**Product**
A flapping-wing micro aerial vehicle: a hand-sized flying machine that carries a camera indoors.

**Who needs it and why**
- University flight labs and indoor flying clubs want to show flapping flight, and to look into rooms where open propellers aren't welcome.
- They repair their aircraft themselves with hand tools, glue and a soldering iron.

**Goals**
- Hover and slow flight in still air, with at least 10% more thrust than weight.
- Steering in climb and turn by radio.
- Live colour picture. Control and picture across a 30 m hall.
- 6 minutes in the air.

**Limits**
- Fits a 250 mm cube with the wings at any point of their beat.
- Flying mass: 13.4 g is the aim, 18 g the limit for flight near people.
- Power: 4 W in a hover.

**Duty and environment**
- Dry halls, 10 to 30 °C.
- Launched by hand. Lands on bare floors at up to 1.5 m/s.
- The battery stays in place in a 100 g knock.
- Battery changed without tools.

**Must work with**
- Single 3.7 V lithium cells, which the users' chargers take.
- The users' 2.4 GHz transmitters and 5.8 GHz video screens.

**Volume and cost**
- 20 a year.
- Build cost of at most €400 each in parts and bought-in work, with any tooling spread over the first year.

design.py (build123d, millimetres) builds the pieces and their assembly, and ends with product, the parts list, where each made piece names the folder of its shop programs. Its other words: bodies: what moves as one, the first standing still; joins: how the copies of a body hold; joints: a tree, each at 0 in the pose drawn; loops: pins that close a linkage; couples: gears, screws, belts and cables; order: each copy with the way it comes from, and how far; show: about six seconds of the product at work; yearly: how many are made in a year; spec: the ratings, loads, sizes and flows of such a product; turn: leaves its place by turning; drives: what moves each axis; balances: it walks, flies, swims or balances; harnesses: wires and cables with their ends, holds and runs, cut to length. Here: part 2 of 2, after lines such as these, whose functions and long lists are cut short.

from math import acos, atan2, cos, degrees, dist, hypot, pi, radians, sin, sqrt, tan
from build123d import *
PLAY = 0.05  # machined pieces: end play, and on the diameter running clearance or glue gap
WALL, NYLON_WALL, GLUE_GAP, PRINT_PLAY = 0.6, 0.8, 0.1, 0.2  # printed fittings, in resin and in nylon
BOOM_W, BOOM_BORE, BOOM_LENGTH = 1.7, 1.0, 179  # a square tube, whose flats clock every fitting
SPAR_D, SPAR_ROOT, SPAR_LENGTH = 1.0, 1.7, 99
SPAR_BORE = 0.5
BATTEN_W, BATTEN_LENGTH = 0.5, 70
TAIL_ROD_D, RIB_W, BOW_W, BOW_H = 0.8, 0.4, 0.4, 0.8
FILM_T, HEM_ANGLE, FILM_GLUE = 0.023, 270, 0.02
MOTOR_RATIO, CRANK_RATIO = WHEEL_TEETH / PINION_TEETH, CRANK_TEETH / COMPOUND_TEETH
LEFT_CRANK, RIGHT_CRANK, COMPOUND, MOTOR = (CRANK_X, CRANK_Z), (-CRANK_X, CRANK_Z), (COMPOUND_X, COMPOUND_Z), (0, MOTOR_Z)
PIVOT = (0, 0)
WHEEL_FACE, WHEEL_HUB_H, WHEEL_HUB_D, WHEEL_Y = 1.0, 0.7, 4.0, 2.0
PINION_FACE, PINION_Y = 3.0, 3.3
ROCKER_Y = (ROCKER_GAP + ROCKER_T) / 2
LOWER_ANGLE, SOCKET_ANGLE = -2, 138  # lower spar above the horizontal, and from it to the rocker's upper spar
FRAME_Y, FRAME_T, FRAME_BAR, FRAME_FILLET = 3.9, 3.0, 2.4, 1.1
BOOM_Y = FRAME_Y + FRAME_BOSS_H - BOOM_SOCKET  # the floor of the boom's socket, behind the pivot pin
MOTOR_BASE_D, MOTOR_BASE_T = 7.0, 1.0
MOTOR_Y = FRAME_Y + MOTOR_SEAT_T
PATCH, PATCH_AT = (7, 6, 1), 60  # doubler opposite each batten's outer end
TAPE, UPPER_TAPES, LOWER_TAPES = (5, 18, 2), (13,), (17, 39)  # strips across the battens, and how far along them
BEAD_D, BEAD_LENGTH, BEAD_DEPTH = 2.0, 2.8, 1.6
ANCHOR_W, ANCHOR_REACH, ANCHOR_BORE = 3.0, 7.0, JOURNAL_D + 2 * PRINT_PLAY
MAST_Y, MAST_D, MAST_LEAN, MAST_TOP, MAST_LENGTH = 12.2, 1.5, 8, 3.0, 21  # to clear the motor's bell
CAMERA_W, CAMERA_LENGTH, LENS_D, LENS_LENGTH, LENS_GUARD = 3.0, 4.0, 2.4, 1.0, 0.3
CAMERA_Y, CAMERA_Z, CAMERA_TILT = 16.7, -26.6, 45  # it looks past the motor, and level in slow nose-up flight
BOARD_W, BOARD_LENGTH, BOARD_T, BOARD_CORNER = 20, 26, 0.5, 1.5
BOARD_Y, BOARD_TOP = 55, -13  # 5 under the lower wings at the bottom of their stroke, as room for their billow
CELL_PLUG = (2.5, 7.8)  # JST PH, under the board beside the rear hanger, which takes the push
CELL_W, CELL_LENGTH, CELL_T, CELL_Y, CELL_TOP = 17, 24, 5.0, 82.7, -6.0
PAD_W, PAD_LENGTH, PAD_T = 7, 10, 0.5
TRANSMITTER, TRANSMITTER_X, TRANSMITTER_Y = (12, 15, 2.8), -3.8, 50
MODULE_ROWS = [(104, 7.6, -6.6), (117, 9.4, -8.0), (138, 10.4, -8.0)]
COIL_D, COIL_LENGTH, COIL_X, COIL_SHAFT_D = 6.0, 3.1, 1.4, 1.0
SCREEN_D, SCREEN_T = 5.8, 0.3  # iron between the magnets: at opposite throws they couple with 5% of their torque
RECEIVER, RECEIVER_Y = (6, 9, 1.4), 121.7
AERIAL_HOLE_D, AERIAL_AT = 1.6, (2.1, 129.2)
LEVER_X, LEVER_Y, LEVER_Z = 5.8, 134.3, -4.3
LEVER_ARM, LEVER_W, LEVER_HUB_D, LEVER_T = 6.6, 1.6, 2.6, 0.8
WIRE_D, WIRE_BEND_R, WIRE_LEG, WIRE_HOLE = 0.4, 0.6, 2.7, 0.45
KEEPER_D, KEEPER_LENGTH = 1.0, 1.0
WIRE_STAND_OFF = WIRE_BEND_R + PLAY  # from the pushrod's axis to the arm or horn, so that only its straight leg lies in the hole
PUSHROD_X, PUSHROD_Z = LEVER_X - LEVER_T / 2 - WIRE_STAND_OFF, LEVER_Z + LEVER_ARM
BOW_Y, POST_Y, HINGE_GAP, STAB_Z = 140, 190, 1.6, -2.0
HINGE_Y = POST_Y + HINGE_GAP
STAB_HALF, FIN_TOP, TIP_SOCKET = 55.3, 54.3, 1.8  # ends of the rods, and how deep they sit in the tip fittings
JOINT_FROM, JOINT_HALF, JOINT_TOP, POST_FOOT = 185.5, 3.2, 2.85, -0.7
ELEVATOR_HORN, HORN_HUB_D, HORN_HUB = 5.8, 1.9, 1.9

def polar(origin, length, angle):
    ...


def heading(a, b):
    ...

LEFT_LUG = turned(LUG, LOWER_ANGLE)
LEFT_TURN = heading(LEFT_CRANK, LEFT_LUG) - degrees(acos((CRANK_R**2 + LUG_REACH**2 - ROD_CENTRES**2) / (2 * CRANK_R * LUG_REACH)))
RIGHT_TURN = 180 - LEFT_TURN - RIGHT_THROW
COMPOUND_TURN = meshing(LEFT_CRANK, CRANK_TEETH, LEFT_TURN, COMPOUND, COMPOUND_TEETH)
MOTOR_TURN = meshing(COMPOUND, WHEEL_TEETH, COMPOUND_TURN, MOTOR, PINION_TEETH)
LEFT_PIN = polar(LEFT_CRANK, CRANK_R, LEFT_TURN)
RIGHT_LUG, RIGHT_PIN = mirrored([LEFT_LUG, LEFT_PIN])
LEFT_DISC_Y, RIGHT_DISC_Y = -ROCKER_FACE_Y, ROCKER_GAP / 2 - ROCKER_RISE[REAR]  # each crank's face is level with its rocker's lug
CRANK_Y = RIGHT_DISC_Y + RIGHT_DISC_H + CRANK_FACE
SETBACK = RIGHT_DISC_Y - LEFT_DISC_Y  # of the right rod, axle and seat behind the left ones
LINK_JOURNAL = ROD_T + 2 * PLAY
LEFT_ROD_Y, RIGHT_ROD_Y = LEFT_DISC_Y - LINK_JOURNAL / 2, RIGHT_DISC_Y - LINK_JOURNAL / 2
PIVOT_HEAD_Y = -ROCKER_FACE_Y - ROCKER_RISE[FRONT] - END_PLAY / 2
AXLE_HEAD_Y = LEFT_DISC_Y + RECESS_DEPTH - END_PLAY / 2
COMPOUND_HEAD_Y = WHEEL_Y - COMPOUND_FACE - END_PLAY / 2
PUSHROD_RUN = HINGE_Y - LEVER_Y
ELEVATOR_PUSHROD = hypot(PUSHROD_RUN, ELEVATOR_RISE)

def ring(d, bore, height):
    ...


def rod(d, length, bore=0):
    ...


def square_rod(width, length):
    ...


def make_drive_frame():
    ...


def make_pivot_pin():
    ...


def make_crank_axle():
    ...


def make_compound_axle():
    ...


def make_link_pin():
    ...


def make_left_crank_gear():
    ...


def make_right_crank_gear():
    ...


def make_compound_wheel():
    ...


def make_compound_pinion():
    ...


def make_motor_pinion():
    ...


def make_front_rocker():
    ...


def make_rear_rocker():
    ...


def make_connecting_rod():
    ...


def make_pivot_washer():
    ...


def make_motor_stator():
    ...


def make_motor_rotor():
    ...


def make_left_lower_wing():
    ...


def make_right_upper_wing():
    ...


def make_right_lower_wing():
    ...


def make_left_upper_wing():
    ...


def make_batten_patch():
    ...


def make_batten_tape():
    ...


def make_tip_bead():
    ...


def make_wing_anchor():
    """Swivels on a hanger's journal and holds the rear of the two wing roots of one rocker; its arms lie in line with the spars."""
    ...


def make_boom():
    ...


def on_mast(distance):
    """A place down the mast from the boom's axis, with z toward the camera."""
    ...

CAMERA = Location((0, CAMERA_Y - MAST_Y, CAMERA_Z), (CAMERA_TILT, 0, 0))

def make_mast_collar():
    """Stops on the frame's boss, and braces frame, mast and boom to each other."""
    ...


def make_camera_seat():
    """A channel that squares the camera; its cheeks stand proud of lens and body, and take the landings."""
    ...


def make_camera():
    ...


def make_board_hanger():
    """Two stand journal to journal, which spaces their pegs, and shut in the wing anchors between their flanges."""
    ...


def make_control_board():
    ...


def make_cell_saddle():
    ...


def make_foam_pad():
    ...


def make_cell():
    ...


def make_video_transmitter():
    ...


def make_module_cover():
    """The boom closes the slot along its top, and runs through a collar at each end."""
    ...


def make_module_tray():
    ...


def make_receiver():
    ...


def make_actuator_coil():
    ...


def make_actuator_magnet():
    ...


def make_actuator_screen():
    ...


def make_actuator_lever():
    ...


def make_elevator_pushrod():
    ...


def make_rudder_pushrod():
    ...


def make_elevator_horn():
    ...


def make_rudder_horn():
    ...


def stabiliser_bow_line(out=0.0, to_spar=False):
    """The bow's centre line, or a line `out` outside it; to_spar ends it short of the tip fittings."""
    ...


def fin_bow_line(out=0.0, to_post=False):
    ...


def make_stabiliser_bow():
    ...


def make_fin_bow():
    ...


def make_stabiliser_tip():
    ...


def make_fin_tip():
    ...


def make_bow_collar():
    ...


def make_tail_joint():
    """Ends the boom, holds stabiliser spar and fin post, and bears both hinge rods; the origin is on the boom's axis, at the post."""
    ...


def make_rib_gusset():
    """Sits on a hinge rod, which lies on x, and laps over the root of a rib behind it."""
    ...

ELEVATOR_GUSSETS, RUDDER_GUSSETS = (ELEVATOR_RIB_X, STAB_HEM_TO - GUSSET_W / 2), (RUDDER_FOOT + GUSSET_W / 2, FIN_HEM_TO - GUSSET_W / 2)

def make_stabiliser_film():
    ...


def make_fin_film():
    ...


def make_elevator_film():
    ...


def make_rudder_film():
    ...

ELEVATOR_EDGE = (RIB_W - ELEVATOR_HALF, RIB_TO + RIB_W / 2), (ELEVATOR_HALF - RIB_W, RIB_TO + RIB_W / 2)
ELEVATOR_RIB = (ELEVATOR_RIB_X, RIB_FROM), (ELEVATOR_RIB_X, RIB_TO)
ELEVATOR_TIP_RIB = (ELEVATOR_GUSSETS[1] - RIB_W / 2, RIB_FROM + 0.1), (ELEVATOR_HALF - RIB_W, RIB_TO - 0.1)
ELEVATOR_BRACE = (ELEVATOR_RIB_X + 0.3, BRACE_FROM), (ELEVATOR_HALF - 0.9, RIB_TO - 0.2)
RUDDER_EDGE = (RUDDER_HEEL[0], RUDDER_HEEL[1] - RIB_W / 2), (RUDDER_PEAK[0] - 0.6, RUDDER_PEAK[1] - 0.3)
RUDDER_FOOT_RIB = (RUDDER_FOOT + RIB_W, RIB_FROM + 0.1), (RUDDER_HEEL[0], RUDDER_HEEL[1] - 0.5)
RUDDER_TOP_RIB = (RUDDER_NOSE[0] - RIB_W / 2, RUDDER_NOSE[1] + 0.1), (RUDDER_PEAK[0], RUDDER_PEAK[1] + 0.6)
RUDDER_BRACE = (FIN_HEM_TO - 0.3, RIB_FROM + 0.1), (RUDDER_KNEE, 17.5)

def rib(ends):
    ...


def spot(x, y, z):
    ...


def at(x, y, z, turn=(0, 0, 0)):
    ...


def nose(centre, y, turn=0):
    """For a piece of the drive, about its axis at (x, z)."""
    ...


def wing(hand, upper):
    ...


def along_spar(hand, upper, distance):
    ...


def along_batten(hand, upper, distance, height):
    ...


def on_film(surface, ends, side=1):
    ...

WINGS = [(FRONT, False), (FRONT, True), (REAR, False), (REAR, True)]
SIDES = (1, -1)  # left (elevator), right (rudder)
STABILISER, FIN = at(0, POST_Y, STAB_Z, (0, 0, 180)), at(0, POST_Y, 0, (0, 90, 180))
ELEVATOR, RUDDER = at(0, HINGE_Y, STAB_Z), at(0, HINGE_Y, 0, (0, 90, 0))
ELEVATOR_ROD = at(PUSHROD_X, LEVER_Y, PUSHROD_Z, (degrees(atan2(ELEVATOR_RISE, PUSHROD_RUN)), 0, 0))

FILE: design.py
RUDDER_ROD = at(-PUSHROD_X, LEVER_Y, PUSHROD_Z, (0, 180, 0))
PUSHROD_LEGS = [ELEVATOR_ROD * Rot(0, 90, 0), ELEVATOR_ROD * Pos(0, ELEVATOR_PUSHROD, 0) * Rot(0, 90, 0), RUDDER_ROD * Rot(0, 90, 0), RUDDER_ROD * Pos(0, PUSHROD_RUN, 0) * Rot(0, 180, 0)]
GUSSETS = [*(ELEVATOR * Pos(side * x, 0, 0) for x in ELEVATOR_GUSSETS for side in SIDES), *(RUDDER * Pos(-x, 0, 0) for x in RUDDER_GUSSETS)]
TAPES = [(n, distance) for n, (hand, upper) in enumerate(WINGS, 1) for distance in (UPPER_TAPES if upper else LOWER_TAPES)]
LINKS = [(LEFT_PIN, LEFT_ROD_Y), (RIGHT_LUG, RIGHT_ROD_Y), (LEFT_LUG, LEFT_ROD_Y), (RIGHT_PIN, RIGHT_ROD_Y)]
BOARD_UNDER = BOARD_TOP - BOARD_T
MODULE_FLOOR = MODULE_ROWS[1][2] + WALL

if __name__ == "__main__":
    spar, batten, bead, patch = rod(SPAR_D, SPAR_LENGTH, SPAR_BORE), square_rod(BATTEN_W, BATTEN_LENGTH), make_tip_bead(), make_batten_patch()
    crank_axle, link_pin, washer = make_crank_axle(), make_link_pin(), make_pivot_washer()
    tape, gusset, keeper = make_batten_tape(), make_rib_gusset(), ring(KEEPER_D, WIRE_D, KEEPER_LENGTH)
    connecting_rod, anchor, hanger, pad = make_connecting_rod(), make_wing_anchor(), make_board_hanger(), make_foam_pad()
    coil, magnet, lever, stabiliser_tip = make_actuator_coil(), make_actuator_magnet(), make_actuator_lever(), make_stabiliser_tip()
    cross_rod, upright_rod = rod(TAIL_ROD_D, 2 * STAB_HALF), rod(TAIL_ROD_D, FIN_TOP - POST_FOOT)
    assembly = Compound(children=[
        at(0, BOOM_Y, 0, (-90, 0, 0)) * make_boom(),  # Boom-1
        nose(PIVOT, FRAME_Y) * make_drive_frame(),  # Drive frame-1
        nose(MOTOR, MOTOR_Y) * make_motor_stator(),  # Motor stator-1
        nose(MOTOR, MOTOR_Y) * make_motor_rotor(),  # Motor rotor-1
        nose(MOTOR, PINION_Y, MOTOR_TURN) * make_motor_pinion(),  # Motor pinion-1
        nose(COMPOUND, WHEEL_Y, COMPOUND_TURN) * make_compound_wheel(),  # Compound gear-1
        nose(COMPOUND, WHEEL_Y, COMPOUND_TURN) * make_compound_pinion(),  # Compound pinion-1
        nose(LEFT_CRANK, CRANK_Y, LEFT_TURN) * make_left_crank_gear(),  # Left crank gear-1
        nose(RIGHT_CRANK, CRANK_Y, RIGHT_TURN) * make_right_crank_gear(),  # Right crank gear-1
        nose(LEFT_CRANK, AXLE_HEAD_Y) * crank_axle,  # Crank axle-1
        nose(RIGHT_CRANK, AXLE_HEAD_Y + SETBACK) * crank_axle,  # Crank axle-2
        nose(COMPOUND, COMPOUND_HEAD_Y) * make_compound_axle(),  # Compound axle-1
        nose(PIVOT, PIVOT_HEAD_Y) * make_pivot_pin(),  # Pivot pin-1
        *[nose(centre, y - LINK_JOURNAL / 2) * link_pin for centre, y in LINKS],  # Link pin
        nose(LEFT_PIN, LEFT_DISC_Y - PLAY, heading(LEFT_PIN, LEFT_LUG)) * connecting_rod,  # Connecting rod-1
        nose(RIGHT_PIN, RIGHT_DISC_Y - PLAY, heading(RIGHT_PIN, RIGHT_LUG)) * connecting_rod,  # Connecting rod-2
        nose(PIVOT, -ROCKER_Y, LOWER_ANGLE) * make_front_rocker(),  # Front rocker-1
        nose(PIVOT, ROCKER_Y, -LOWER_ANGLE) * make_rear_rocker(),  # Rear rocker-1
        *[nose(PIVOT, y - PLAY / 2) * washer for y in (FRAME_Y, RIGHT_DISC_Y)],  # Pivot washer
        *[along_spar(*w, SPAR_ROOT) * spar for w in WINGS],  # Spar
        wing(*WINGS[0]) * make_left_lower_wing(),  # Left lower wing film-1
        wing(*WINGS[1]) * make_right_upper_wing(),  # Right upper wing film-1
        wing(*WINGS[2]) * make_right_lower_wing(),  # Right lower wing film-1
        wing(*WINGS[3]) * make_left_upper_wing(),  # Left upper wing film-1
        *[along_batten(*w, 0, -2 * FILM_GLUE - FILM_T - BATTEN_W) * batten for w in WINGS],  # Batten
        *[along_batten(*w, PATCH_AT, 0) * patch for w in WINGS],  # Batten patch
        *[along_batten(*WINGS[n - 1], distance, 0) * tape for n, distance in TAPES],  # Batten tape
        *[along_spar(*w, SPAR_ROOT + SPAR_LENGTH - BEAD_DEPTH) * Rot(0, 90, 0) * bead for w in WINGS],  # Tip bead
        nose(PIVOT, BOARD_Y - (ANCHOR_W + GLUE_GAP) / 2, LOWER_ANGLE) * anchor,  # Wing anchor-1
        at(0, BOARD_Y + (ANCHOR_W + GLUE_GAP) / 2, 0, (90, 180, LOWER_ANGLE)) * anchor,  # Wing anchor-2
        at(0, MAST_Y, 0) * make_mast_collar(),  # Mast collar-1
        at(0, MAST_Y, 0) * on_mast(MAST_TOP) * Rot(0, -90, 0) * rod(MAST_D, MAST_LENGTH),  # Camera mast-1
        at(0, MAST_Y, 0) * make_camera_seat(),  # Camera seat-1
        at(0, MAST_Y, 0) * CAMERA * make_camera(),  # Camera-1
        *[at(0, BOARD_Y, 0, (0, 0, turn)) * hanger for turn in (0, 180)],  # Board hanger
        at(0, BOARD_Y, BOARD_UNDER) * make_control_board(),  # Control board-1
        at(TRANSMITTER_X, TRANSMITTER_Y, BOARD_UNDER - PAD_T) * pad,  # Foam pad-1
        at(TRANSMITTER_X, TRANSMITTER_Y, BOARD_UNDER - PAD_T) * make_video_transmitter(),  # Video transmitter-1
        at(0, CELL_Y, 0) * make_cell_saddle(),  # Cell saddle-1
        at(0, CELL_Y, CELL_TOP) * pad,  # Foam pad-2
        at(0, CELL_Y, CELL_TOP) * make_cell(),  # Cell-1
        at(0, LEVER_Y, LEVER_Z) * make_module_cover(),  # Module cover-1
        at(0, LEVER_Y, LEVER_Z) * make_module_tray(),  # Module tray-1
        at(0, RECEIVER_Y, MODULE_FLOOR) * make_receiver(),  # Receiver-1
        *[at(side * COIL_X, LEVER_Y, LEVER_Z, (0, side * 90, 0)) * coil for side in SIDES],  # Actuator coil
        *[at(side * COIL_X, LEVER_Y, LEVER_Z, (0, side * 90, 0)) * magnet for side in SIDES],  # Actuator rotor
        *[at(side * (LEVER_X - LEVER_T / 2), LEVER_Y, LEVER_Z, (0, side * 90, 0)) * lever for side in SIDES],  # Actuator arm
        at(-SCREEN_T / 2, LEVER_Y, LEVER_Z, (0, 90, 0)) * make_actuator_screen(),  # Actuator screen-1
        ELEVATOR_ROD * make_elevator_pushrod(),  # Elevator pushrod-1
        RUDDER_ROD * make_rudder_pushrod(),  # Rudder pushrod-1
        *[leg * Pos(0, 0, WIRE_STAND_OFF + LEVER_T + PLAY) * keeper for leg in PUSHROD_LEGS],  # Pushrod keeper
        at(0, BOW_Y, 0) * make_bow_collar(),  # Bow collar-1
        at(0, POST_Y, 0) * make_tail_joint(),  # Tail joint-1
        *[place * Pos(-STAB_HALF, 0, 0) * cross_rod for place in (STABILISER, ELEVATOR)],  # Tail cross rod
        *[at(0, y, POST_FOOT, (0, -90, 0)) * upright_rod for y in (POST_Y, HINGE_Y)],  # Tail upright rod
        STABILISER * make_stabiliser_bow(),  # Stabiliser bow-1
        STABILISER * make_stabiliser_film(),  # Stabiliser film-1
        *[STABILISER * Rot(0, turn, 0) * Pos(STAB_HALF, 0, 0) * stabiliser_tip for turn in (180, 0)],  # Stabiliser tip
        FIN * make_fin_bow(),  # Fin bow-1
        FIN * make_fin_film(),  # Fin film-1
        FIN * Pos(FIN_TOP, 0, 0) * make_fin_tip(),  # Fin tip-1
        ELEVATOR * make_elevator_film(),  # Elevator film-1
        at(LEVER_X - LEVER_T / 2, HINGE_Y, STAB_Z, (0, 90, 180)) * make_elevator_horn(),  # Elevator horn-1
        on_film(ELEVATOR, ELEVATOR_EDGE) * rib(ELEVATOR_EDGE),  # Elevator edge-1
        *[on_film(ELEVATOR, ELEVATOR_RIB, side) * rib(ELEVATOR_RIB) for side in SIDES],  # Elevator rib
        *[on_film(ELEVATOR, ELEVATOR_TIP_RIB, side) * rib(ELEVATOR_TIP_RIB) for side in SIDES],  # Elevator tip rib
        *[on_film(ELEVATOR, ELEVATOR_BRACE, side) * rib(ELEVATOR_BRACE) for side in SIDES],  # Elevator brace
        RUDDER * make_rudder_film(),  # Rudder film-1
        at(0, HINGE_Y, PUSHROD_Z + WIRE_STAND_OFF, (0, 0, 180)) * make_rudder_horn(),  # Rudder horn-1
        on_film(RUDDER, RUDDER_EDGE, -1) * rib(RUDDER_EDGE),  # Rudder edge-1
        on_film(RUDDER, RUDDER_FOOT_RIB, -1) * rib(RUDDER_FOOT_RIB),  # Rudder lower rib-1
        on_film(RUDDER, RUDDER_TOP_RIB, -1) * rib(RUDDER_TOP_RIB),  # Rudder top rib-1
        on_film(RUDDER, RUDDER_BRACE, -1) * rib(RUDDER_BRACE),  # Rudder brace-1
        *[place * gusset for place in GUSSETS],  # Rib gusset
    ])


# ---------------------------------------------------------------- product
def made(material, finish, *names, **more):
    return {name: {"folder": name.lower().replace(" ", "_"), "material": material, "finish": finish, **more} for name in names}


def carbon(stock, area, length, **more):
    return {"bought": f"pultruded carbon fibre {stock}, cut to {round(length, 1):g} mm", "material": "carbon fibre", "finish": "#1b1e28 plastic", "grams": round(area * length * 1.55e-3, 3), **more}


def carbon_rod(d, length):
    return carbon(f"rod {d} mm", pi * d * d / 4, length)


def carbon_square(width, length):
    return carbon(f"square rod {width} x {width}", width * width, length)


def carbon_bow(line):
    return carbon(f"strip {BOW_H} x {BOW_W}", BOW_H * BOW_W, line.length, flexible=True)


def copies(name, *numbers):
    return [f"{name}-{n}" for n in numbers]


def joined(how, holder, *others):
    return [[other, holder, how] for other in others]


def put(names, way, travel=20):
    return {"put": [names] if isinstance(names, str) else names, "from": list(way), "travel": travel}


def group(name, first, *steps):
    return {"group": name, "steps": [{"put": [first]}, *steps]}


def hinge(name, on, point, axis, **more):
    return {"name": name, "type": "hinge", "on": on, "moves": name, "at": point, "axis": axis, **more}


def drive_spot(centre, y):
    return spot(centre[0], y, centre[1])


def outward(hand, upper):
    return (along_spar(hand, upper, 1).position - along_spar(hand, upper, 0).position)


def doublers(n):
    return [f"Batten patch-{n}", *(f"Batten tape-{k}" for k, (wing_n, _) in enumerate(TAPES, 1) if wing_n == n)]


def wing_steps(n, hand, upper):
    """Each wing is built flat on the bench, where its tab is folded over the spar, and then plugged into its rocker."""
    out, inner = outward(hand, upper), wing(hand, upper).z_axis.direction
    return [group(f"wing {n}", f"Spar-{n}", put(WING_FILMS[n - 1], -inner), put(f"Batten-{n}", -inner), put(doublers(n), inner), put(f"Tip bead-{n}", out)),
            put(f"@wing {n}", out)]


def wing_copies(*numbers):
    return [c for n in numbers for c in (WING_FILMS[n - 1], f"Spar-{n}", f"Batten-{n}", *doublers(n), f"Tip bead-{n}")]


PORT, STARBOARD, AFT, FORE, UP, DOWN = [1, 0, 0], [-1, 0, 0], [0, 1, 0], [0, -1, 0], [0, 0, 1], [0, 0, -1]
WING_FILMS = [f"{name} wing film-1" for name in ("Left lower", "Right upper", "Right lower", "Left upper")]
ELEVATOR_RIBS = ["Elevator edge-1", *copies("Elevator rib", 1, 2), *copies("Elevator tip rib", 1, 2), *copies("Elevator brace", 1, 2)]
RUDDER_RIBS = ["Rudder edge-1", "Rudder lower rib-1", "Rudder top rib-1", "Rudder brace-1"]
ROOTED_RIBS = [*copies("Elevator rib", 1, 2), *copies("Elevator tip rib", 1, 2), "Rudder lower rib-1", "Rudder brace-1"]  # each under a gusset
AXLES = ["Crank axle-1", "Crank axle-2", "Compound axle-1", "Pivot pin-1"]
LINK_SEATS = ["Left crank gear-1", "Rear rocker-1", "Front rocker-1", "Right crank gear-1"]
MOTOR_KV, MOTOR_OHMS, IDLE_AMPS, RATED_AMPS, PEAK_AMPS, GEAR_EFFICIENCY = 9000, 0.9, 0.15, 1.3, 3.2, 0.85
CELL_VOLTS, COIL_AMPS, VIDEO_AMPS, RECEIVER_AMPS = 3.7, 0.055, 0.16, 0.02
CELL_AMPS = RATED_AMPS + 2 * COIL_AMPS + VIDEO_AMPS + RECEIVER_AMPS
PHASE_AMPS = RATED_AMPS * sqrt(2 / 3)  # each phase conducts for four of the six steps
CRANK_TORQUE_PER_AMP = 30 / (pi * MOTOR_KV) * MOTOR_RATIO * CRANK_RATIO * GEAR_EFFICIENCY
MOTOR_NAME = f"brushless outrunner motor 9 x 6 mm, {MOTOR_KV} rpm/V, {MOTOR_OHMS} ohm, 3.7 V 4.5 W, sensorless"
ACTUATOR_NAME = "self-centring coil and magnet rotary actuator 6 mm, 3.7 V 70 ohm, 0.3 mN m"
# Thrust, by estimate: the 50 degree stroke gives 0.021 gf x (beats a second)^2 at a lift coefficient of 1.8. Bridge and leads add 0.1 ohm.
#   Hover, 16 gf with wires: 27.5 Hz, 9 mN m at the cranks, 1.1 A in the motor and 3.1 V.
#   Full throttle, 19 gf: 30 Hz, 11 mN m, 1.3 A and 3.5 V. The inertia of wings and air then puts 10 N on each rod.
# The thrust acts about 28 mm above the balance point and pitches the nose down; the cell behind the wings holds it up. It flies nose-up under power and does not glide.
TOP_BEAT_HZ, ROD_NEWTONS = 30, 10
STROKE, ARM_SWING = [-29, 20], [-20, 20]  # the cranks and the coil current end them; there are no stops
TRANSMITTER_Z, RECEIVER_PADS_Z = BOARD_UNDER - PAD_T - 0.9, MODULE_FLOOR + 0.9
MOTOR_LEAD_ANGLE = 150
AERIAL_WAY = [(*AERIAL_AT, -8.4), (6, 132, -14.5), (9.5, 134, -21), (13.5, 138, -25.5), (17.5, 144, -27.3)]
AERIAL_SLEEVE, AERIAL_TIP, AERIAL_HEADING = [(19.8, 148.8, -27.5), (21.3, 151.4, -27.5)], (27, 161, -27.5), [0.5, 0.87, 0]
VIDEO_WHIP, WHIP_X, TRANSMITTER_FRONT = 13, -8.5, TRANSMITTER_Y - TRANSMITTER[1] / 2  # a quarter wave at 5.8 GHz


def board_pads(ref, out):
    return {"board": "Control board-1", "ref": ref, "out": out}


def leads(copy, point, out, row=PORT, pitch=0.7):
    return {"on": copy, "by": "lead", "at": point, "out": out, "row": row, "pitch": pitch}


def tack(copy, point, along=AFT):
    return {"by": "glue", "on": copy, "at": point, "along": along}


def boom_tacks(side):
    return {"saddle": tack("Cell saddle-1", spot(side * 1.8, CELL_Y, CELL_TOP + PAD_T + WALL + 0.8)), "boom": tack("Cell saddle-1", spot(side * 1.3, 98, -2.1))}


def mast_tack(distance, beside, behind, along):
    place = on_mast(distance).position
    return tack("Camera mast-1", spot(beside, MAST_Y + place.Y + behind, place.Z), along)


HARNESSES = [
    {"name": "Motor leads", "after": "Video transmitter-1",
     "ends": {"board": board_pads("J2", FORE),
              "motor": leads("Motor stator-1", drive_spot(polar(MOTOR, MOTOR_BASE_D / 2, MOTOR_LEAD_ANGLE), MOTOR_Y + MOTOR_BASE_T / 2),
                             [cos(radians(MOTOR_LEAD_ANGLE)), 0, sin(radians(MOTOR_LEAD_ANGLE))], [sin(radians(MOTOR_LEAD_ANGLE)), 0, -cos(radians(MOTOR_LEAD_ANGLE))], 0.8)},
     "holds": {"mast": mast_tack(14.5, -1.8, 0, AFT)},
     "runs": [["motor", 13, spot(-5.2, 9, -15.8), "mast"], {"via": ["mast", 30, "board"], "cover": "twisted"}],
     "wires": [[f"PHASE_{phase}", f"board.{n}", f"motor.{n}", "AWG30 PTFE orange", PHASE_AMPS] for n, phase in enumerate("ACB", 1)]},
    {"name": "Camera leads", "after": "Video transmitter-1",
     "ends": {"camera": leads("Camera-1", spot(0, *polar((CAMERA_Y, CAMERA_Z), CAMERA_LENGTH / 2, CAMERA_TILT)), [0, *polar(PIVOT, 1, CAMERA_TILT)]),
              "transmitter": {**leads("Video transmitter-1", spot(0, TRANSMITTER_FRONT, TRANSMITTER_Z), FORE, pitch=1), "by": "solder"}},
     "holds": {"mast": mast_tack(17.5, 0, 1.4, UP)},
     "runs": [["camera", 10, "mast"], {"via": ["mast", 30, spot(1, 19, -13), "transmitter"], "cover": "twisted"}],
     "wires": [[name, f"camera.{n}", f"transmitter.{n}", "AWG36 black", 0.02] for n, name in enumerate(("CAMERA_3V3", "VIDEO", "CAMERA_GND"), 1)]},
    {"name": "Transmitter supply", "after": "Video transmitter-1",
     "ends": {"board": board_pads("J5", FORE),
              "transmitter": {**leads("Video transmitter-1", spot(TRANSMITTER_X, TRANSMITTER_Y + TRANSMITTER[1] / 2, TRANSMITTER_Z), AFT, pitch=1.3), "by": "solder"}},
     "runs": [["board", 8, "transmitter"]],
     "wires": [["CHANNEL", "board.1", "transmitter.1", "AWG36 white", 0.001], ["VBAT", "board.2", "transmitter.2", "AWG36 red", VIDEO_AMPS], ["GND", "board.3", "transmitter.3", "AWG36 black", VIDEO_AMPS]]},
    {"name": "Video aerial", "after": "Video transmitter-1",
     "ends": {"transmitter": leads("Video transmitter-1", spot(WHIP_X, TRANSMITTER_FRONT, TRANSMITTER_Z), FORE),
              "tip": {"by": "open", "at": spot(WHIP_X, TRANSMITTER_FRONT - VIDEO_WHIP, TRANSMITTER_Z), "out": AFT}},
     "runs": [{"via": ["transmitter", VIDEO_WHIP, "tip"], "dressed": True}],
     "wires": [["VIDEO_AERIAL", "transmitter.1", "tip.1", "AWG36 black", 0.02]]},
    {"name": "Coil leads", "after": "Actuator coil-2",
     "ends": {"board": {**board_pads("J3", UP), "after": "@tray"},
              **{name: leads(f"Actuator coil-{n}", spot(side * (COIL_X + COIL_LENGTH / 2), LEVER_Y - COIL_D / 2, LEVER_Z), FORE) for name, n, side in (("elevator", 1, 1), ("rudder", 2, -1))}},
     "holds": {**{name: {**hold, "after": "@tray"} for name, hold in boom_tacks(-1).items()}, "fork": {"at": spot(0, RECEIVER_Y, -3.4), "along": AFT}},
     "runs": [["board", 21, "saddle", 16, "boom", 25, "fork"], ["fork", 11, "elevator"], ["fork", 11, "rudder"]],
     "wires": [[f"{name.upper()}_{n}", f"board.{2 * k + n}", f"{name}.{n}", f"AWG38 {colour}", COIL_AMPS] for k, name in enumerate(("rudder", "elevator")) for n, colour in ((1, "red"), (2, "orange"))]},
    {"name": "Receiver leads", "after": "@tray",
     "ends": {"board": board_pads("J4", UP), "receiver": leads("Receiver-1", spot(0, RECEIVER_Y - RECEIVER[1] / 2 + 1, RECEIVER_PADS_Z), FORE, pitch=1)},
     "holds": boom_tacks(1),
     "runs": [["board", 21, "saddle", 16, "boom", 22, "receiver"]],
     "wires": [["RX", "board.1", "receiver.1", "AWG38 white", 0.001], ["VBAT", "board.2", "receiver.2", "AWG38 red", RECEIVER_AMPS], ["GND", "board.3", "receiver.3", "AWG38 black", RECEIVER_AMPS]]},
    {"name": "Aerial", "after": "@tray",
     "ends": {"receiver": leads("Receiver-1", spot(AERIAL_AT[0], RECEIVER_Y + RECEIVER[1] / 2 - 1, RECEIVER_PADS_Z), AFT),
              "tip": {"by": "open", "at": spot(*AERIAL_TIP), "out": [-v for v in AERIAL_HEADING]}},
     "holds": {name: {"at": spot(*point), "along": AERIAL_HEADING} for name, point in zip(("screen", "core"), AERIAL_SLEEVE)},
     "runs": [{"via": ["receiver", 40, *(spot(*p) for p in AERIAL_WAY), "screen"], "dressed": True},
              {"via": ["screen", 3, "core"], "cover": "shrink", "dressed": True}, {"via": ["core", 11, "tip"], "dressed": True}],
     "wires": [["AERIAL", "receiver.1", "tip.1", "AWG36 black", 0.001]]},
    {"name": "Cell leads",
     "ends": {"board": {"board": "Control board-1", "ref": "J1"}, "cell": leads("Cell-1", spot(CELL_PLUG[0], CELL_Y - CELL_LENGTH / 2 + 1.5, CELL_TOP - CELL_T), DOWN, pitch=1.5)},
     "runs": [["cell", 25, spot(CELL_PLUG[0], 67, -26), "board"]],
     "wires": [["VBAT", "cell.1", "board.1", "AWG26 silicone red", CELL_AMPS], ["GND", "cell.2", "board.2", "AWG26 silicone black", CELL_AMPS]]},
]

# Supply: the cell (3.7 V; 1.2 A in a hover, 1.6 A at full throttle) reaches the board at J1 (2 A); its plug is the isolator.
#   A stalled motor would draw 3.2 A; the controller starts it on a ramp.
#   VBAT 3.7 V: half bridges Q1 to Q6 -> J2 -> motor; H-bridges U2, U3 -> J3 -> elevator and rudder coils (55 mA each);
#   controller U1; J4 -> receiver (20 mA, serial line back); J5 -> video transmitter (160 mA), which feeds the camera.
#   +3V3 (U5, 1 mA): gyroscope U4. Pull resistors keep the bridges off until U1 drives them.
#   Commutation, stabilising and the cut-off on stall, low voltage or lost signal are firmware, which is not part of this design.
product = {
    "name": "Flapping-wing micro aerial vehicle (four-winged flying robot)",
    "yearly": 20,
    "balances": True,  # it flies, is launched by hand and has no landing gear
    "pieces": {
        **made("PA6-GF30", "white plastic", "Drive frame", "Front rocker", "Rear rocker"),
        **made("acetal (POM)", "white plastic", "Left crank gear", "Right crank gear", "Compound gear", "Connecting rod"),
        **made("PA6", "white plastic", "Motor pinion", "Tip bead", "Actuator arm"),
        **made("brass C360", "brass", "Compound pinion"),
        **made("stainless steel 420", "stainless steel", "Pivot pin", "Crank axle", "Compound axle", "Link pin"),
        **made("PTFE", "white plastic", "Pivot washer"),
        # The wings' films are cut flat; their tabs are folded over the spars once these lie on them.
        **made("PET", "clear", *(name[:-2] for name in WING_FILMS), flexible=True, set=True),
        **made("PET", "clear", "Stabiliser film", "Fin film", "Elevator film", "Rudder film", "Batten patch", "Batten tape", flexible=True),
        **made("PA12", "black plastic", "Mast collar", "Camera seat"),
        **made("resin", "black plastic", "Board hanger", "Cell saddle", "Bow collar", "Tail joint", "Stabiliser tip", "Fin tip", "Rib gusset"),
        **made("galvanised steel DX51D", "zinc steel", "Actuator screen"),
        **made("resin", "#161d33 plastic", "Module cover"),
        **made("resin", "#dcc6a8 plastic", "Module tray"),
        **made("PA6", "#e6e0b4 plastic", "Elevator horn", "Rudder horn"),
        **made("resin", "clear", "Wing anchor"),
        **made("stainless steel 304", "stainless steel", "Elevator pushrod", "Rudder pushrod"),
        **made("FR4", "green plastic", "Control board"),
        **made("foam", "white foam", "Foam pad"),
        "Boom": carbon(f"square tube {BOOM_W} x {BOOM_W}, bore {BOOM_BORE}", BOOM_W**2 - pi * BOOM_BORE**2 / 4, BOOM_LENGTH),
        "Spar": carbon(f"tube {SPAR_D} x {SPAR_BORE}", pi * (SPAR_D**2 - SPAR_BORE**2) / 4, SPAR_LENGTH),
        "Camera mast": carbon_rod(MAST_D, MAST_LENGTH),
        "Batten": carbon_square(BATTEN_W, BATTEN_LENGTH),
        "Tail cross rod": carbon_rod(TAIL_ROD_D, 2 * STAB_HALF),
        "Tail upright rod": carbon_rod(TAIL_ROD_D, FIN_TOP - POST_FOOT),
        # The bows are bought straight and sprung into these curves
        "Stabiliser bow": carbon_bow(stabiliser_bow_line()),
        "Fin bow": carbon_bow(fin_bow_line()),
        **{name: carbon_square(RIB_W, dist(*ends)) for name, ends in {
            "Elevator edge": ELEVATOR_EDGE, "Elevator rib": ELEVATOR_RIB, "Elevator tip rib": ELEVATOR_TIP_RIB, "Elevator brace": ELEVATOR_BRACE,
            "Rudder edge": RUDDER_EDGE, "Rudder lower rib": RUDDER_FOOT_RIB, "Rudder top rib": RUDDER_TOP_RIB, "Rudder brace": RUDDER_BRACE}.items()},
        "Pushrod keeper": {"bought": f"silicone tube 0.3 x {KEEPER_D:g} mm, cut to {KEEPER_LENGTH:g} mm", "material": "silicone", "finish": "white rubber"},
        "Motor stator": {"bought": MOTOR_NAME, "material": "copper", "finish": "copper", "grams": 1.1},
        "Motor rotor": {"bought": MOTOR_NAME, "material": "steel", "finish": "blackened steel", "grams": 0.9},
        "Actuator coil": {"bought": ACTUATOR_NAME, "material": "copper", "finish": "copper", "grams": 0.3},
        "Actuator rotor": {"bought": ACTUATOR_NAME, "material": "steel", "finish": "stainless steel", "grams": 0.1},
        # The thermistor works the cell's own protection board, so only two leads leave it.
        "Cell": {"bought": "lithium polymer battery 3.7 V 0.13 Ah 25C with protection and thermistor", "finish": "#e08a3c plastic", "grams": 3.6},
        "Camera": {"bought": "micro colour camera module 3 x 3 mm, 3.3 V, composite video", "material": "ABS", "finish": "black plastic", "grams": 0.15},
        "Video transmitter": {"bought": "micro video transmitter module 5.8 GHz 10 mW with 3.3 V camera supply, 3.7 V 0.6 W", "finish": "dark grey plastic", "grams": 0.55},
        "Receiver": {"bought": "micro radio receiver module 2.4 GHz, serial output, 3.7 V", "finish": "green plastic", "grams": 0.2},
    },

    "bodies": {
        "fuselage": ["Boom-1"],
        "motor": ["Motor rotor-1", "Motor pinion-1"],
        "compound": ["Compound gear-1", "Compound pinion-1"],
        "left crank": ["Left crank gear-1", "Link pin-1"],
        "right crank": ["Right crank gear-1", "Link pin-4"],
        "left rod": ["Connecting rod-1"],
        "right rod": ["Connecting rod-2"],
        "front rocker": ["Front rocker-1", "Link pin-3", "Wing anchor-1", *wing_copies(1, 2)],
        "rear rocker": ["Rear rocker-1", "Link pin-2", "Wing anchor-2", *wing_copies(3, 4)],
        "elevator": ["Tail cross rod-2", "Elevator film-1", "Elevator horn-1", *ELEVATOR_RIBS, *copies("Rib gusset", 1, 2, 3, 4)],
        "elevator arm": ["Actuator rotor-1", "Actuator arm-1"],
        "elevator pushrod": ["Elevator pushrod-1", *copies("Pushrod keeper", 1, 2)],
        "rudder": ["Tail upright rod-2", "Rudder film-1", "Rudder horn-1", *RUDDER_RIBS, *copies("Rib gusset", 5, 6)],
        "rudder arm": ["Actuator rotor-2", "Actuator arm-2"],
        "rudder pushrod": ["Rudder pushrod-1", *copies("Pushrod keeper", 3, 4)],
    },
    "joins": [
        *joined("press", "Drive frame-1", *AXLES),
        *joined("glue", "Drive frame-1", "Boom-1", "Motor stator-1", "Mast collar-1"),
        *joined("glue", "Motor rotor-1", "Motor pinion-1"),
        *joined("press", "Compound pinion-1", "Compound gear-1"),
        *[[f"Link pin-{n}", seat, "press"] for n, seat in enumerate(LINK_SEATS, 1)],
        *joined("glue", "Boom-1", "Mast collar-1", "Board hanger-1", "Board hanger-2", "Cell saddle-1", "Module cover-1", "Bow collar-1", "Tail joint-1"),
        *joined("glue", "Front rocker-1", "Spar-1", "Spar-2"),
        *joined("glue", "Rear rocker-1", "Spar-3", "Spar-4"),
        *[j for n, name in enumerate(WING_FILMS, 1) for j in joined("glue", name, f"Spar-{n}", f"Batten-{n}", *doublers(n), f"Wing anchor-{(n + 1) // 2}")],
        *[[f"Tip bead-{n}", f"Spar-{n}", "glue"] for n in (1, 2, 3, 4)],
        *joined("glue", "Camera mast-1", "Mast collar-1", "Camera seat-1"),
        *joined("glue", "Camera seat-1", "Camera-1"),
        *joined("glue", "Control board-1", "Board hanger-1", "Board hanger-2"),  # epoxy
        *joined("glue", "Foam pad-1", "Control board-1", "Video transmitter-1"),
        *joined("glue", "Foam pad-2", "Cell saddle-1", "Cell-1"),
        *joined("glue", "Module cover-1", "Module tray-1"),  # contact cement, which a blade parts
        *joined("glue", "Module tray-1", "Receiver-1", "Actuator coil-1", "Actuator coil-2", "Actuator screen-1"),
        *[[f"Actuator arm-{n}", f"Actuator rotor-{n}", "glue"] for n in (1, 2)],
        *joined("glue", "Tail cross rod-1", "Tail joint-1", "Stabiliser film-1", "Stabiliser tip-1", "Stabiliser tip-2"),
        *joined("glue", "Stabiliser bow-1", "Bow collar-1", "Stabiliser film-1", "Stabiliser tip-1", "Stabiliser tip-2"),
        *joined("glue", "Tail upright rod-1", "Tail joint-1", "Fin film-1", "Fin tip-1"),
        *joined("glue", "Fin bow-1", "Bow collar-1", "Fin film-1", "Fin tip-1"),
        *joined("glue", "Tail cross rod-2", "Elevator film-1", "Elevator horn-1"),
        *joined("glue", "Elevator film-1", *ELEVATOR_RIBS),
        *joined("glue", "Tail upright rod-2", "Rudder film-1", "Rudder horn-1"),
        *joined("glue", "Rudder film-1", *RUDDER_RIBS),
        *[j for n, name in enumerate(ROOTED_RIBS, 1) for j in joined("glue", f"Rib gusset-{n}", name, "Tail cross rod-2" if name in ELEVATOR_RIBS else "Tail upright rod-2")],
        *joined("press", "Elevator pushrod-1", *copies("Pushrod keeper", 1, 2)),
        *joined("press", "Rudder pushrod-1", *copies("Pushrod keeper", 3, 4)),
    ],
    # Bores and teeth run with a trace of plastic-safe grease.
    "joints": [
        hinge("left crank", "fuselage", drive_spot(LEFT_CRANK, 0), AFT),
        hinge("right crank", "fuselage", drive_spot(RIGHT_CRANK, WHEEL_Y), AFT),
        hinge("compound", "fuselage", drive_spot(COMPOUND, WHEEL_Y), AFT),
        hinge("motor", "fuselage", drive_spot(MOTOR, MOTOR_Y), AFT),
        hinge("front rocker", "fuselage", drive_spot(PIVOT, -ROCKER_Y), FORE, range=STROKE),
        hinge("rear rocker", "fuselage", drive_spot(PIVOT, ROCKER_Y), AFT, range=STROKE),
        hinge("left rod", "left crank", drive_spot(LEFT_PIN, LEFT_ROD_Y), AFT),
        hinge("right rod", "right crank", drive_spot(RIGHT_PIN, RIGHT_ROD_Y), AFT),
        hinge("elevator", "fuselage", spot(0, HINGE_Y, STAB_Z), PORT, range=[-20, 20]),
        hinge("elevator arm", "fuselage", spot(COIL_X + COIL_LENGTH / 2, LEVER_Y, LEVER_Z), PORT, range=ARM_SWING),
        hinge("elevator pushrod", "elevator arm", spot(LEVER_X, LEVER_Y, PUSHROD_Z), PORT),
        hinge("rudder", "fuselage", spot(0, HINGE_Y, JOINT_TOP / 2), UP, range=[-25, 25]),
        hinge("rudder arm", "fuselage", spot(-COIL_X - COIL_LENGTH / 2, LEVER_Y, LEVER_Z), PORT, range=ARM_SWING),
        hinge("rudder pushrod", "rudder arm", spot(-LEVER_X, LEVER_Y, PUSHROD_Z), PORT, type="ball", range={"tilt": [-2, 2], "lean": [-2, 2], "turn": [-25, 25]}),
    ],
    "loops": [
        {"between": ["left rod", "front rocker"], "at": drive_spot(LEFT_LUG, LEFT_ROD_Y), "axis": AFT},
        {"between": ["right rod", "rear rocker"], "at": drive_spot(RIGHT_LUG, RIGHT_ROD_Y), "axis": AFT},
        {"between": ["elevator pushrod", "elevator"], "at": spot(LEVER_X, HINGE_Y, STAB_Z + ELEVATOR_HORN), "axis": PORT},
        {"between": ["rudder pushrod", "rudder"], "at": spot(-PUSHROD_X, HINGE_Y, PUSHROD_Z + WIRE_STAND_OFF + LEVER_T / 2), "axis": UP, "type": "ball"},
    ],
    "couples": [
        {"follows": "right crank", "drive": "left crank", "ratio": -1, "between": ["Right crank gear-1", "Left crank gear-1"]},
        {"follows": "compound", "drive": "left crank", "ratio": -CRANK_RATIO, "between": ["Compound pinion-1", "Left crank gear-1"]},
        {"follows": "motor", "drive": "compound", "ratio": -MOTOR_RATIO, "between": ["Motor pinion-1", "Compound gear-1"]},
    ],
    "drives": [
        {"joint": "left crank", "by": ["Motor stator-1", "Motor rotor-1"], "speed": 360 * TOP_BEAT_HZ, "brake": False,
         "rated": (RATED_AMPS - IDLE_AMPS) * CRANK_TORQUE_PER_AMP, "peak": (PEAK_AMPS - IDLE_AMPS) * CRANK_TORQUE_PER_AMP},
        {"joint": "elevator", "by": ["Actuator coil-1", "Actuator rotor-1"], "rated": 0.0002, "peak": 0.00026, "speed": 200, "brake": False},
        {"joint": "rudder", "by": ["Actuator coil-2", "Actuator rotor-2"], "rated": 0.0002, "peak": 0.00021, "speed": 250, "brake": False},
    ],
    "harnesses": HARNESSES,
    "order": [
        {"put": ["Drive frame-1"]},
        put(["Motor stator-1", "Motor rotor-1"], AFT),
        put("Motor pinion-1", FORE),
        group("compound", "Compound gear-1", put("Compound pinion-1", FORE)),
        put("@compound", FORE),
        put("Compound axle-1", FORE),
        # Each side's gear, rod and rocker are pinned together on the bench, over an anvil.
        group("right side", "Right crank gear-1", put("Connecting rod-2", FORE), put("Link pin-4", FORE), put("Rear rocker-1", AFT), put("Link pin-2", FORE)),
        group("left side", "Left crank gear-1", put("Connecting rod-1", FORE), put("Link pin-1", FORE), put("Front rocker-1", AFT), put("Link pin-3", FORE)),
        put("Pivot washer-1", FORE),
        put("@right side", FORE),
        put(["Crank axle-2", "Pivot washer-2"], FORE),
        put("@left side", FORE),  # meshed with its crank pin mirroring the right one
        put(["Crank axle-1", "Pivot pin-1"], FORE),
        put("Boom-1", AFT),
        put("Mast collar-1", AFT, BOOM_LENGTH + 10),
        group("front hanger", "Board hanger-1", put("Wing anchor-1", AFT)),
        group("rear hanger", "Board hanger-2", put("Wing anchor-2", FORE)),
        *[put(name, AFT, BOOM_LENGTH) for name in ("@front hanger", "@rear hanger", "Cell saddle-1", "Module cover-1")],
        *[put(name, on_mast(1).position, 30) for name in ("Camera mast-1", "Camera seat-1")],
        *[put(name, DOWN, 30) for name in ("Camera-1", "Control board-1", "Foam pad-1", "Video transmitter-1")],
        group("tray", "Module tray-1", put(["Receiver-1", "Actuator screen-1"], UP), *[put([f"Actuator coil-{n}", f"Actuator rotor-{n}"], UP) for n in (1, 2)]),
        put("@tray", DOWN, 30),
        # The hinge rods go through their bearings bare and dry; films, ribs and gussets follow.
        group("tail", "Tail joint-1", put(copies("Tail cross rod", 1, 2), PORT, 70), put("Elevator horn-1", PORT, 60),
              put("Stabiliser tip-1", PORT), put("Stabiliser tip-2", STARBOARD), put("Stabiliser bow-1", FORE, 80), put("Bow collar-1", UP),
              put(["Stabiliser film-1", "Elevator film-1"], DOWN), *[put(name, UP) for name in ELEVATOR_RIBS], put(copies("Rib gusset", 1, 2, 3, 4), UP),
              put(copies("Tail upright rod", 1, 2), UP), put("Rudder horn-1", UP, 60), put("Fin tip-1", UP), put("Fin bow-1", UP, 70),
              put(["Fin film-1", "Rudder film-1"], STARBOARD, 70), *[put(name, PORT, 70) for name in RUDDER_RIBS], put(copies("Rib gusset", 5, 6), PORT, 70)),
        put("@tail", AFT, 60),
        {"put": ["Elevator pushrod-1"], "path": [[-2.2, 0, 0], [0, 0, 70]]},
        {"put": ["Rudder pushrod-1"], "path": [[0, 0, -2.2], [-70, 0, 0]]},
        # Each arm goes over its shaft and its pushrod's leg, and is bonded with the surface at neutral.
        put("Actuator arm-1", PORT),
        put("Actuator arm-2", STARBOARD),
        put(copies("Pushrod keeper", 1, 2), PORT),
        put("Pushrod keeper-3", STARBOARD),
        put("Pushrod keeper-4", UP),
        *[step for n, place in enumerate(WINGS, 1) for step in wing_steps(n, *place)],
        put("Foam pad-2", DOWN, 30),
        put("Cell-1", DOWN, 30),
    ],
    "show": [
        {"move": {"left crank": 720, "elevator": 20}, "seconds": 1.5, "steady": True},
        {"move": {"left crank": 1440, "elevator": 0, "rudder": 25}, "seconds": 1.5, "steady": True},
        {"move": {"left crank": 2160, "elevator": -20, "rudder": -25}, "seconds": 1.5, "steady": True},
        {"move": {"left crank": 2880, "elevator": 0, "rudder": 0}, "seconds": 1.5, "steady": True},
    ],
    "spec": {"grams": 13.4, "volts": CELL_VOLTS, "watts": 4, "run_hours": 0.1,
             "loads": [*({"on": f"Link pin-{n}", "newtons": ROD_NEWTONS, "way": way, "at": drive_spot(*link)} for n, (link, way) in enumerate(zip(LINKS, (DOWN, UP, UP, DOWN)), 1)),
                       {"on": "Pivot pin-1", "newtons": 2 * ROD_NEWTONS, "way": UP, "at": drive_spot(PIVOT, (LEFT_ROD_Y + RIGHT_ROD_Y) / 2)},  # both rods at once
                       {"on": "Camera seat-1", "newtons": 10, "way": AFT},  # it catches in a landing at 1.5 m/s
                       {"on": "Control board-1", "newtons": 15, "way": UP, "at": spot(CELL_PLUG[0], BOARD_Y + CELL_PLUG[1], BOARD_UNDER)},  # plugging in the cell
                       {"on": "Cell-1", "newtons": 3.5, "way": PORT}]},  # a knock of 100 g
}
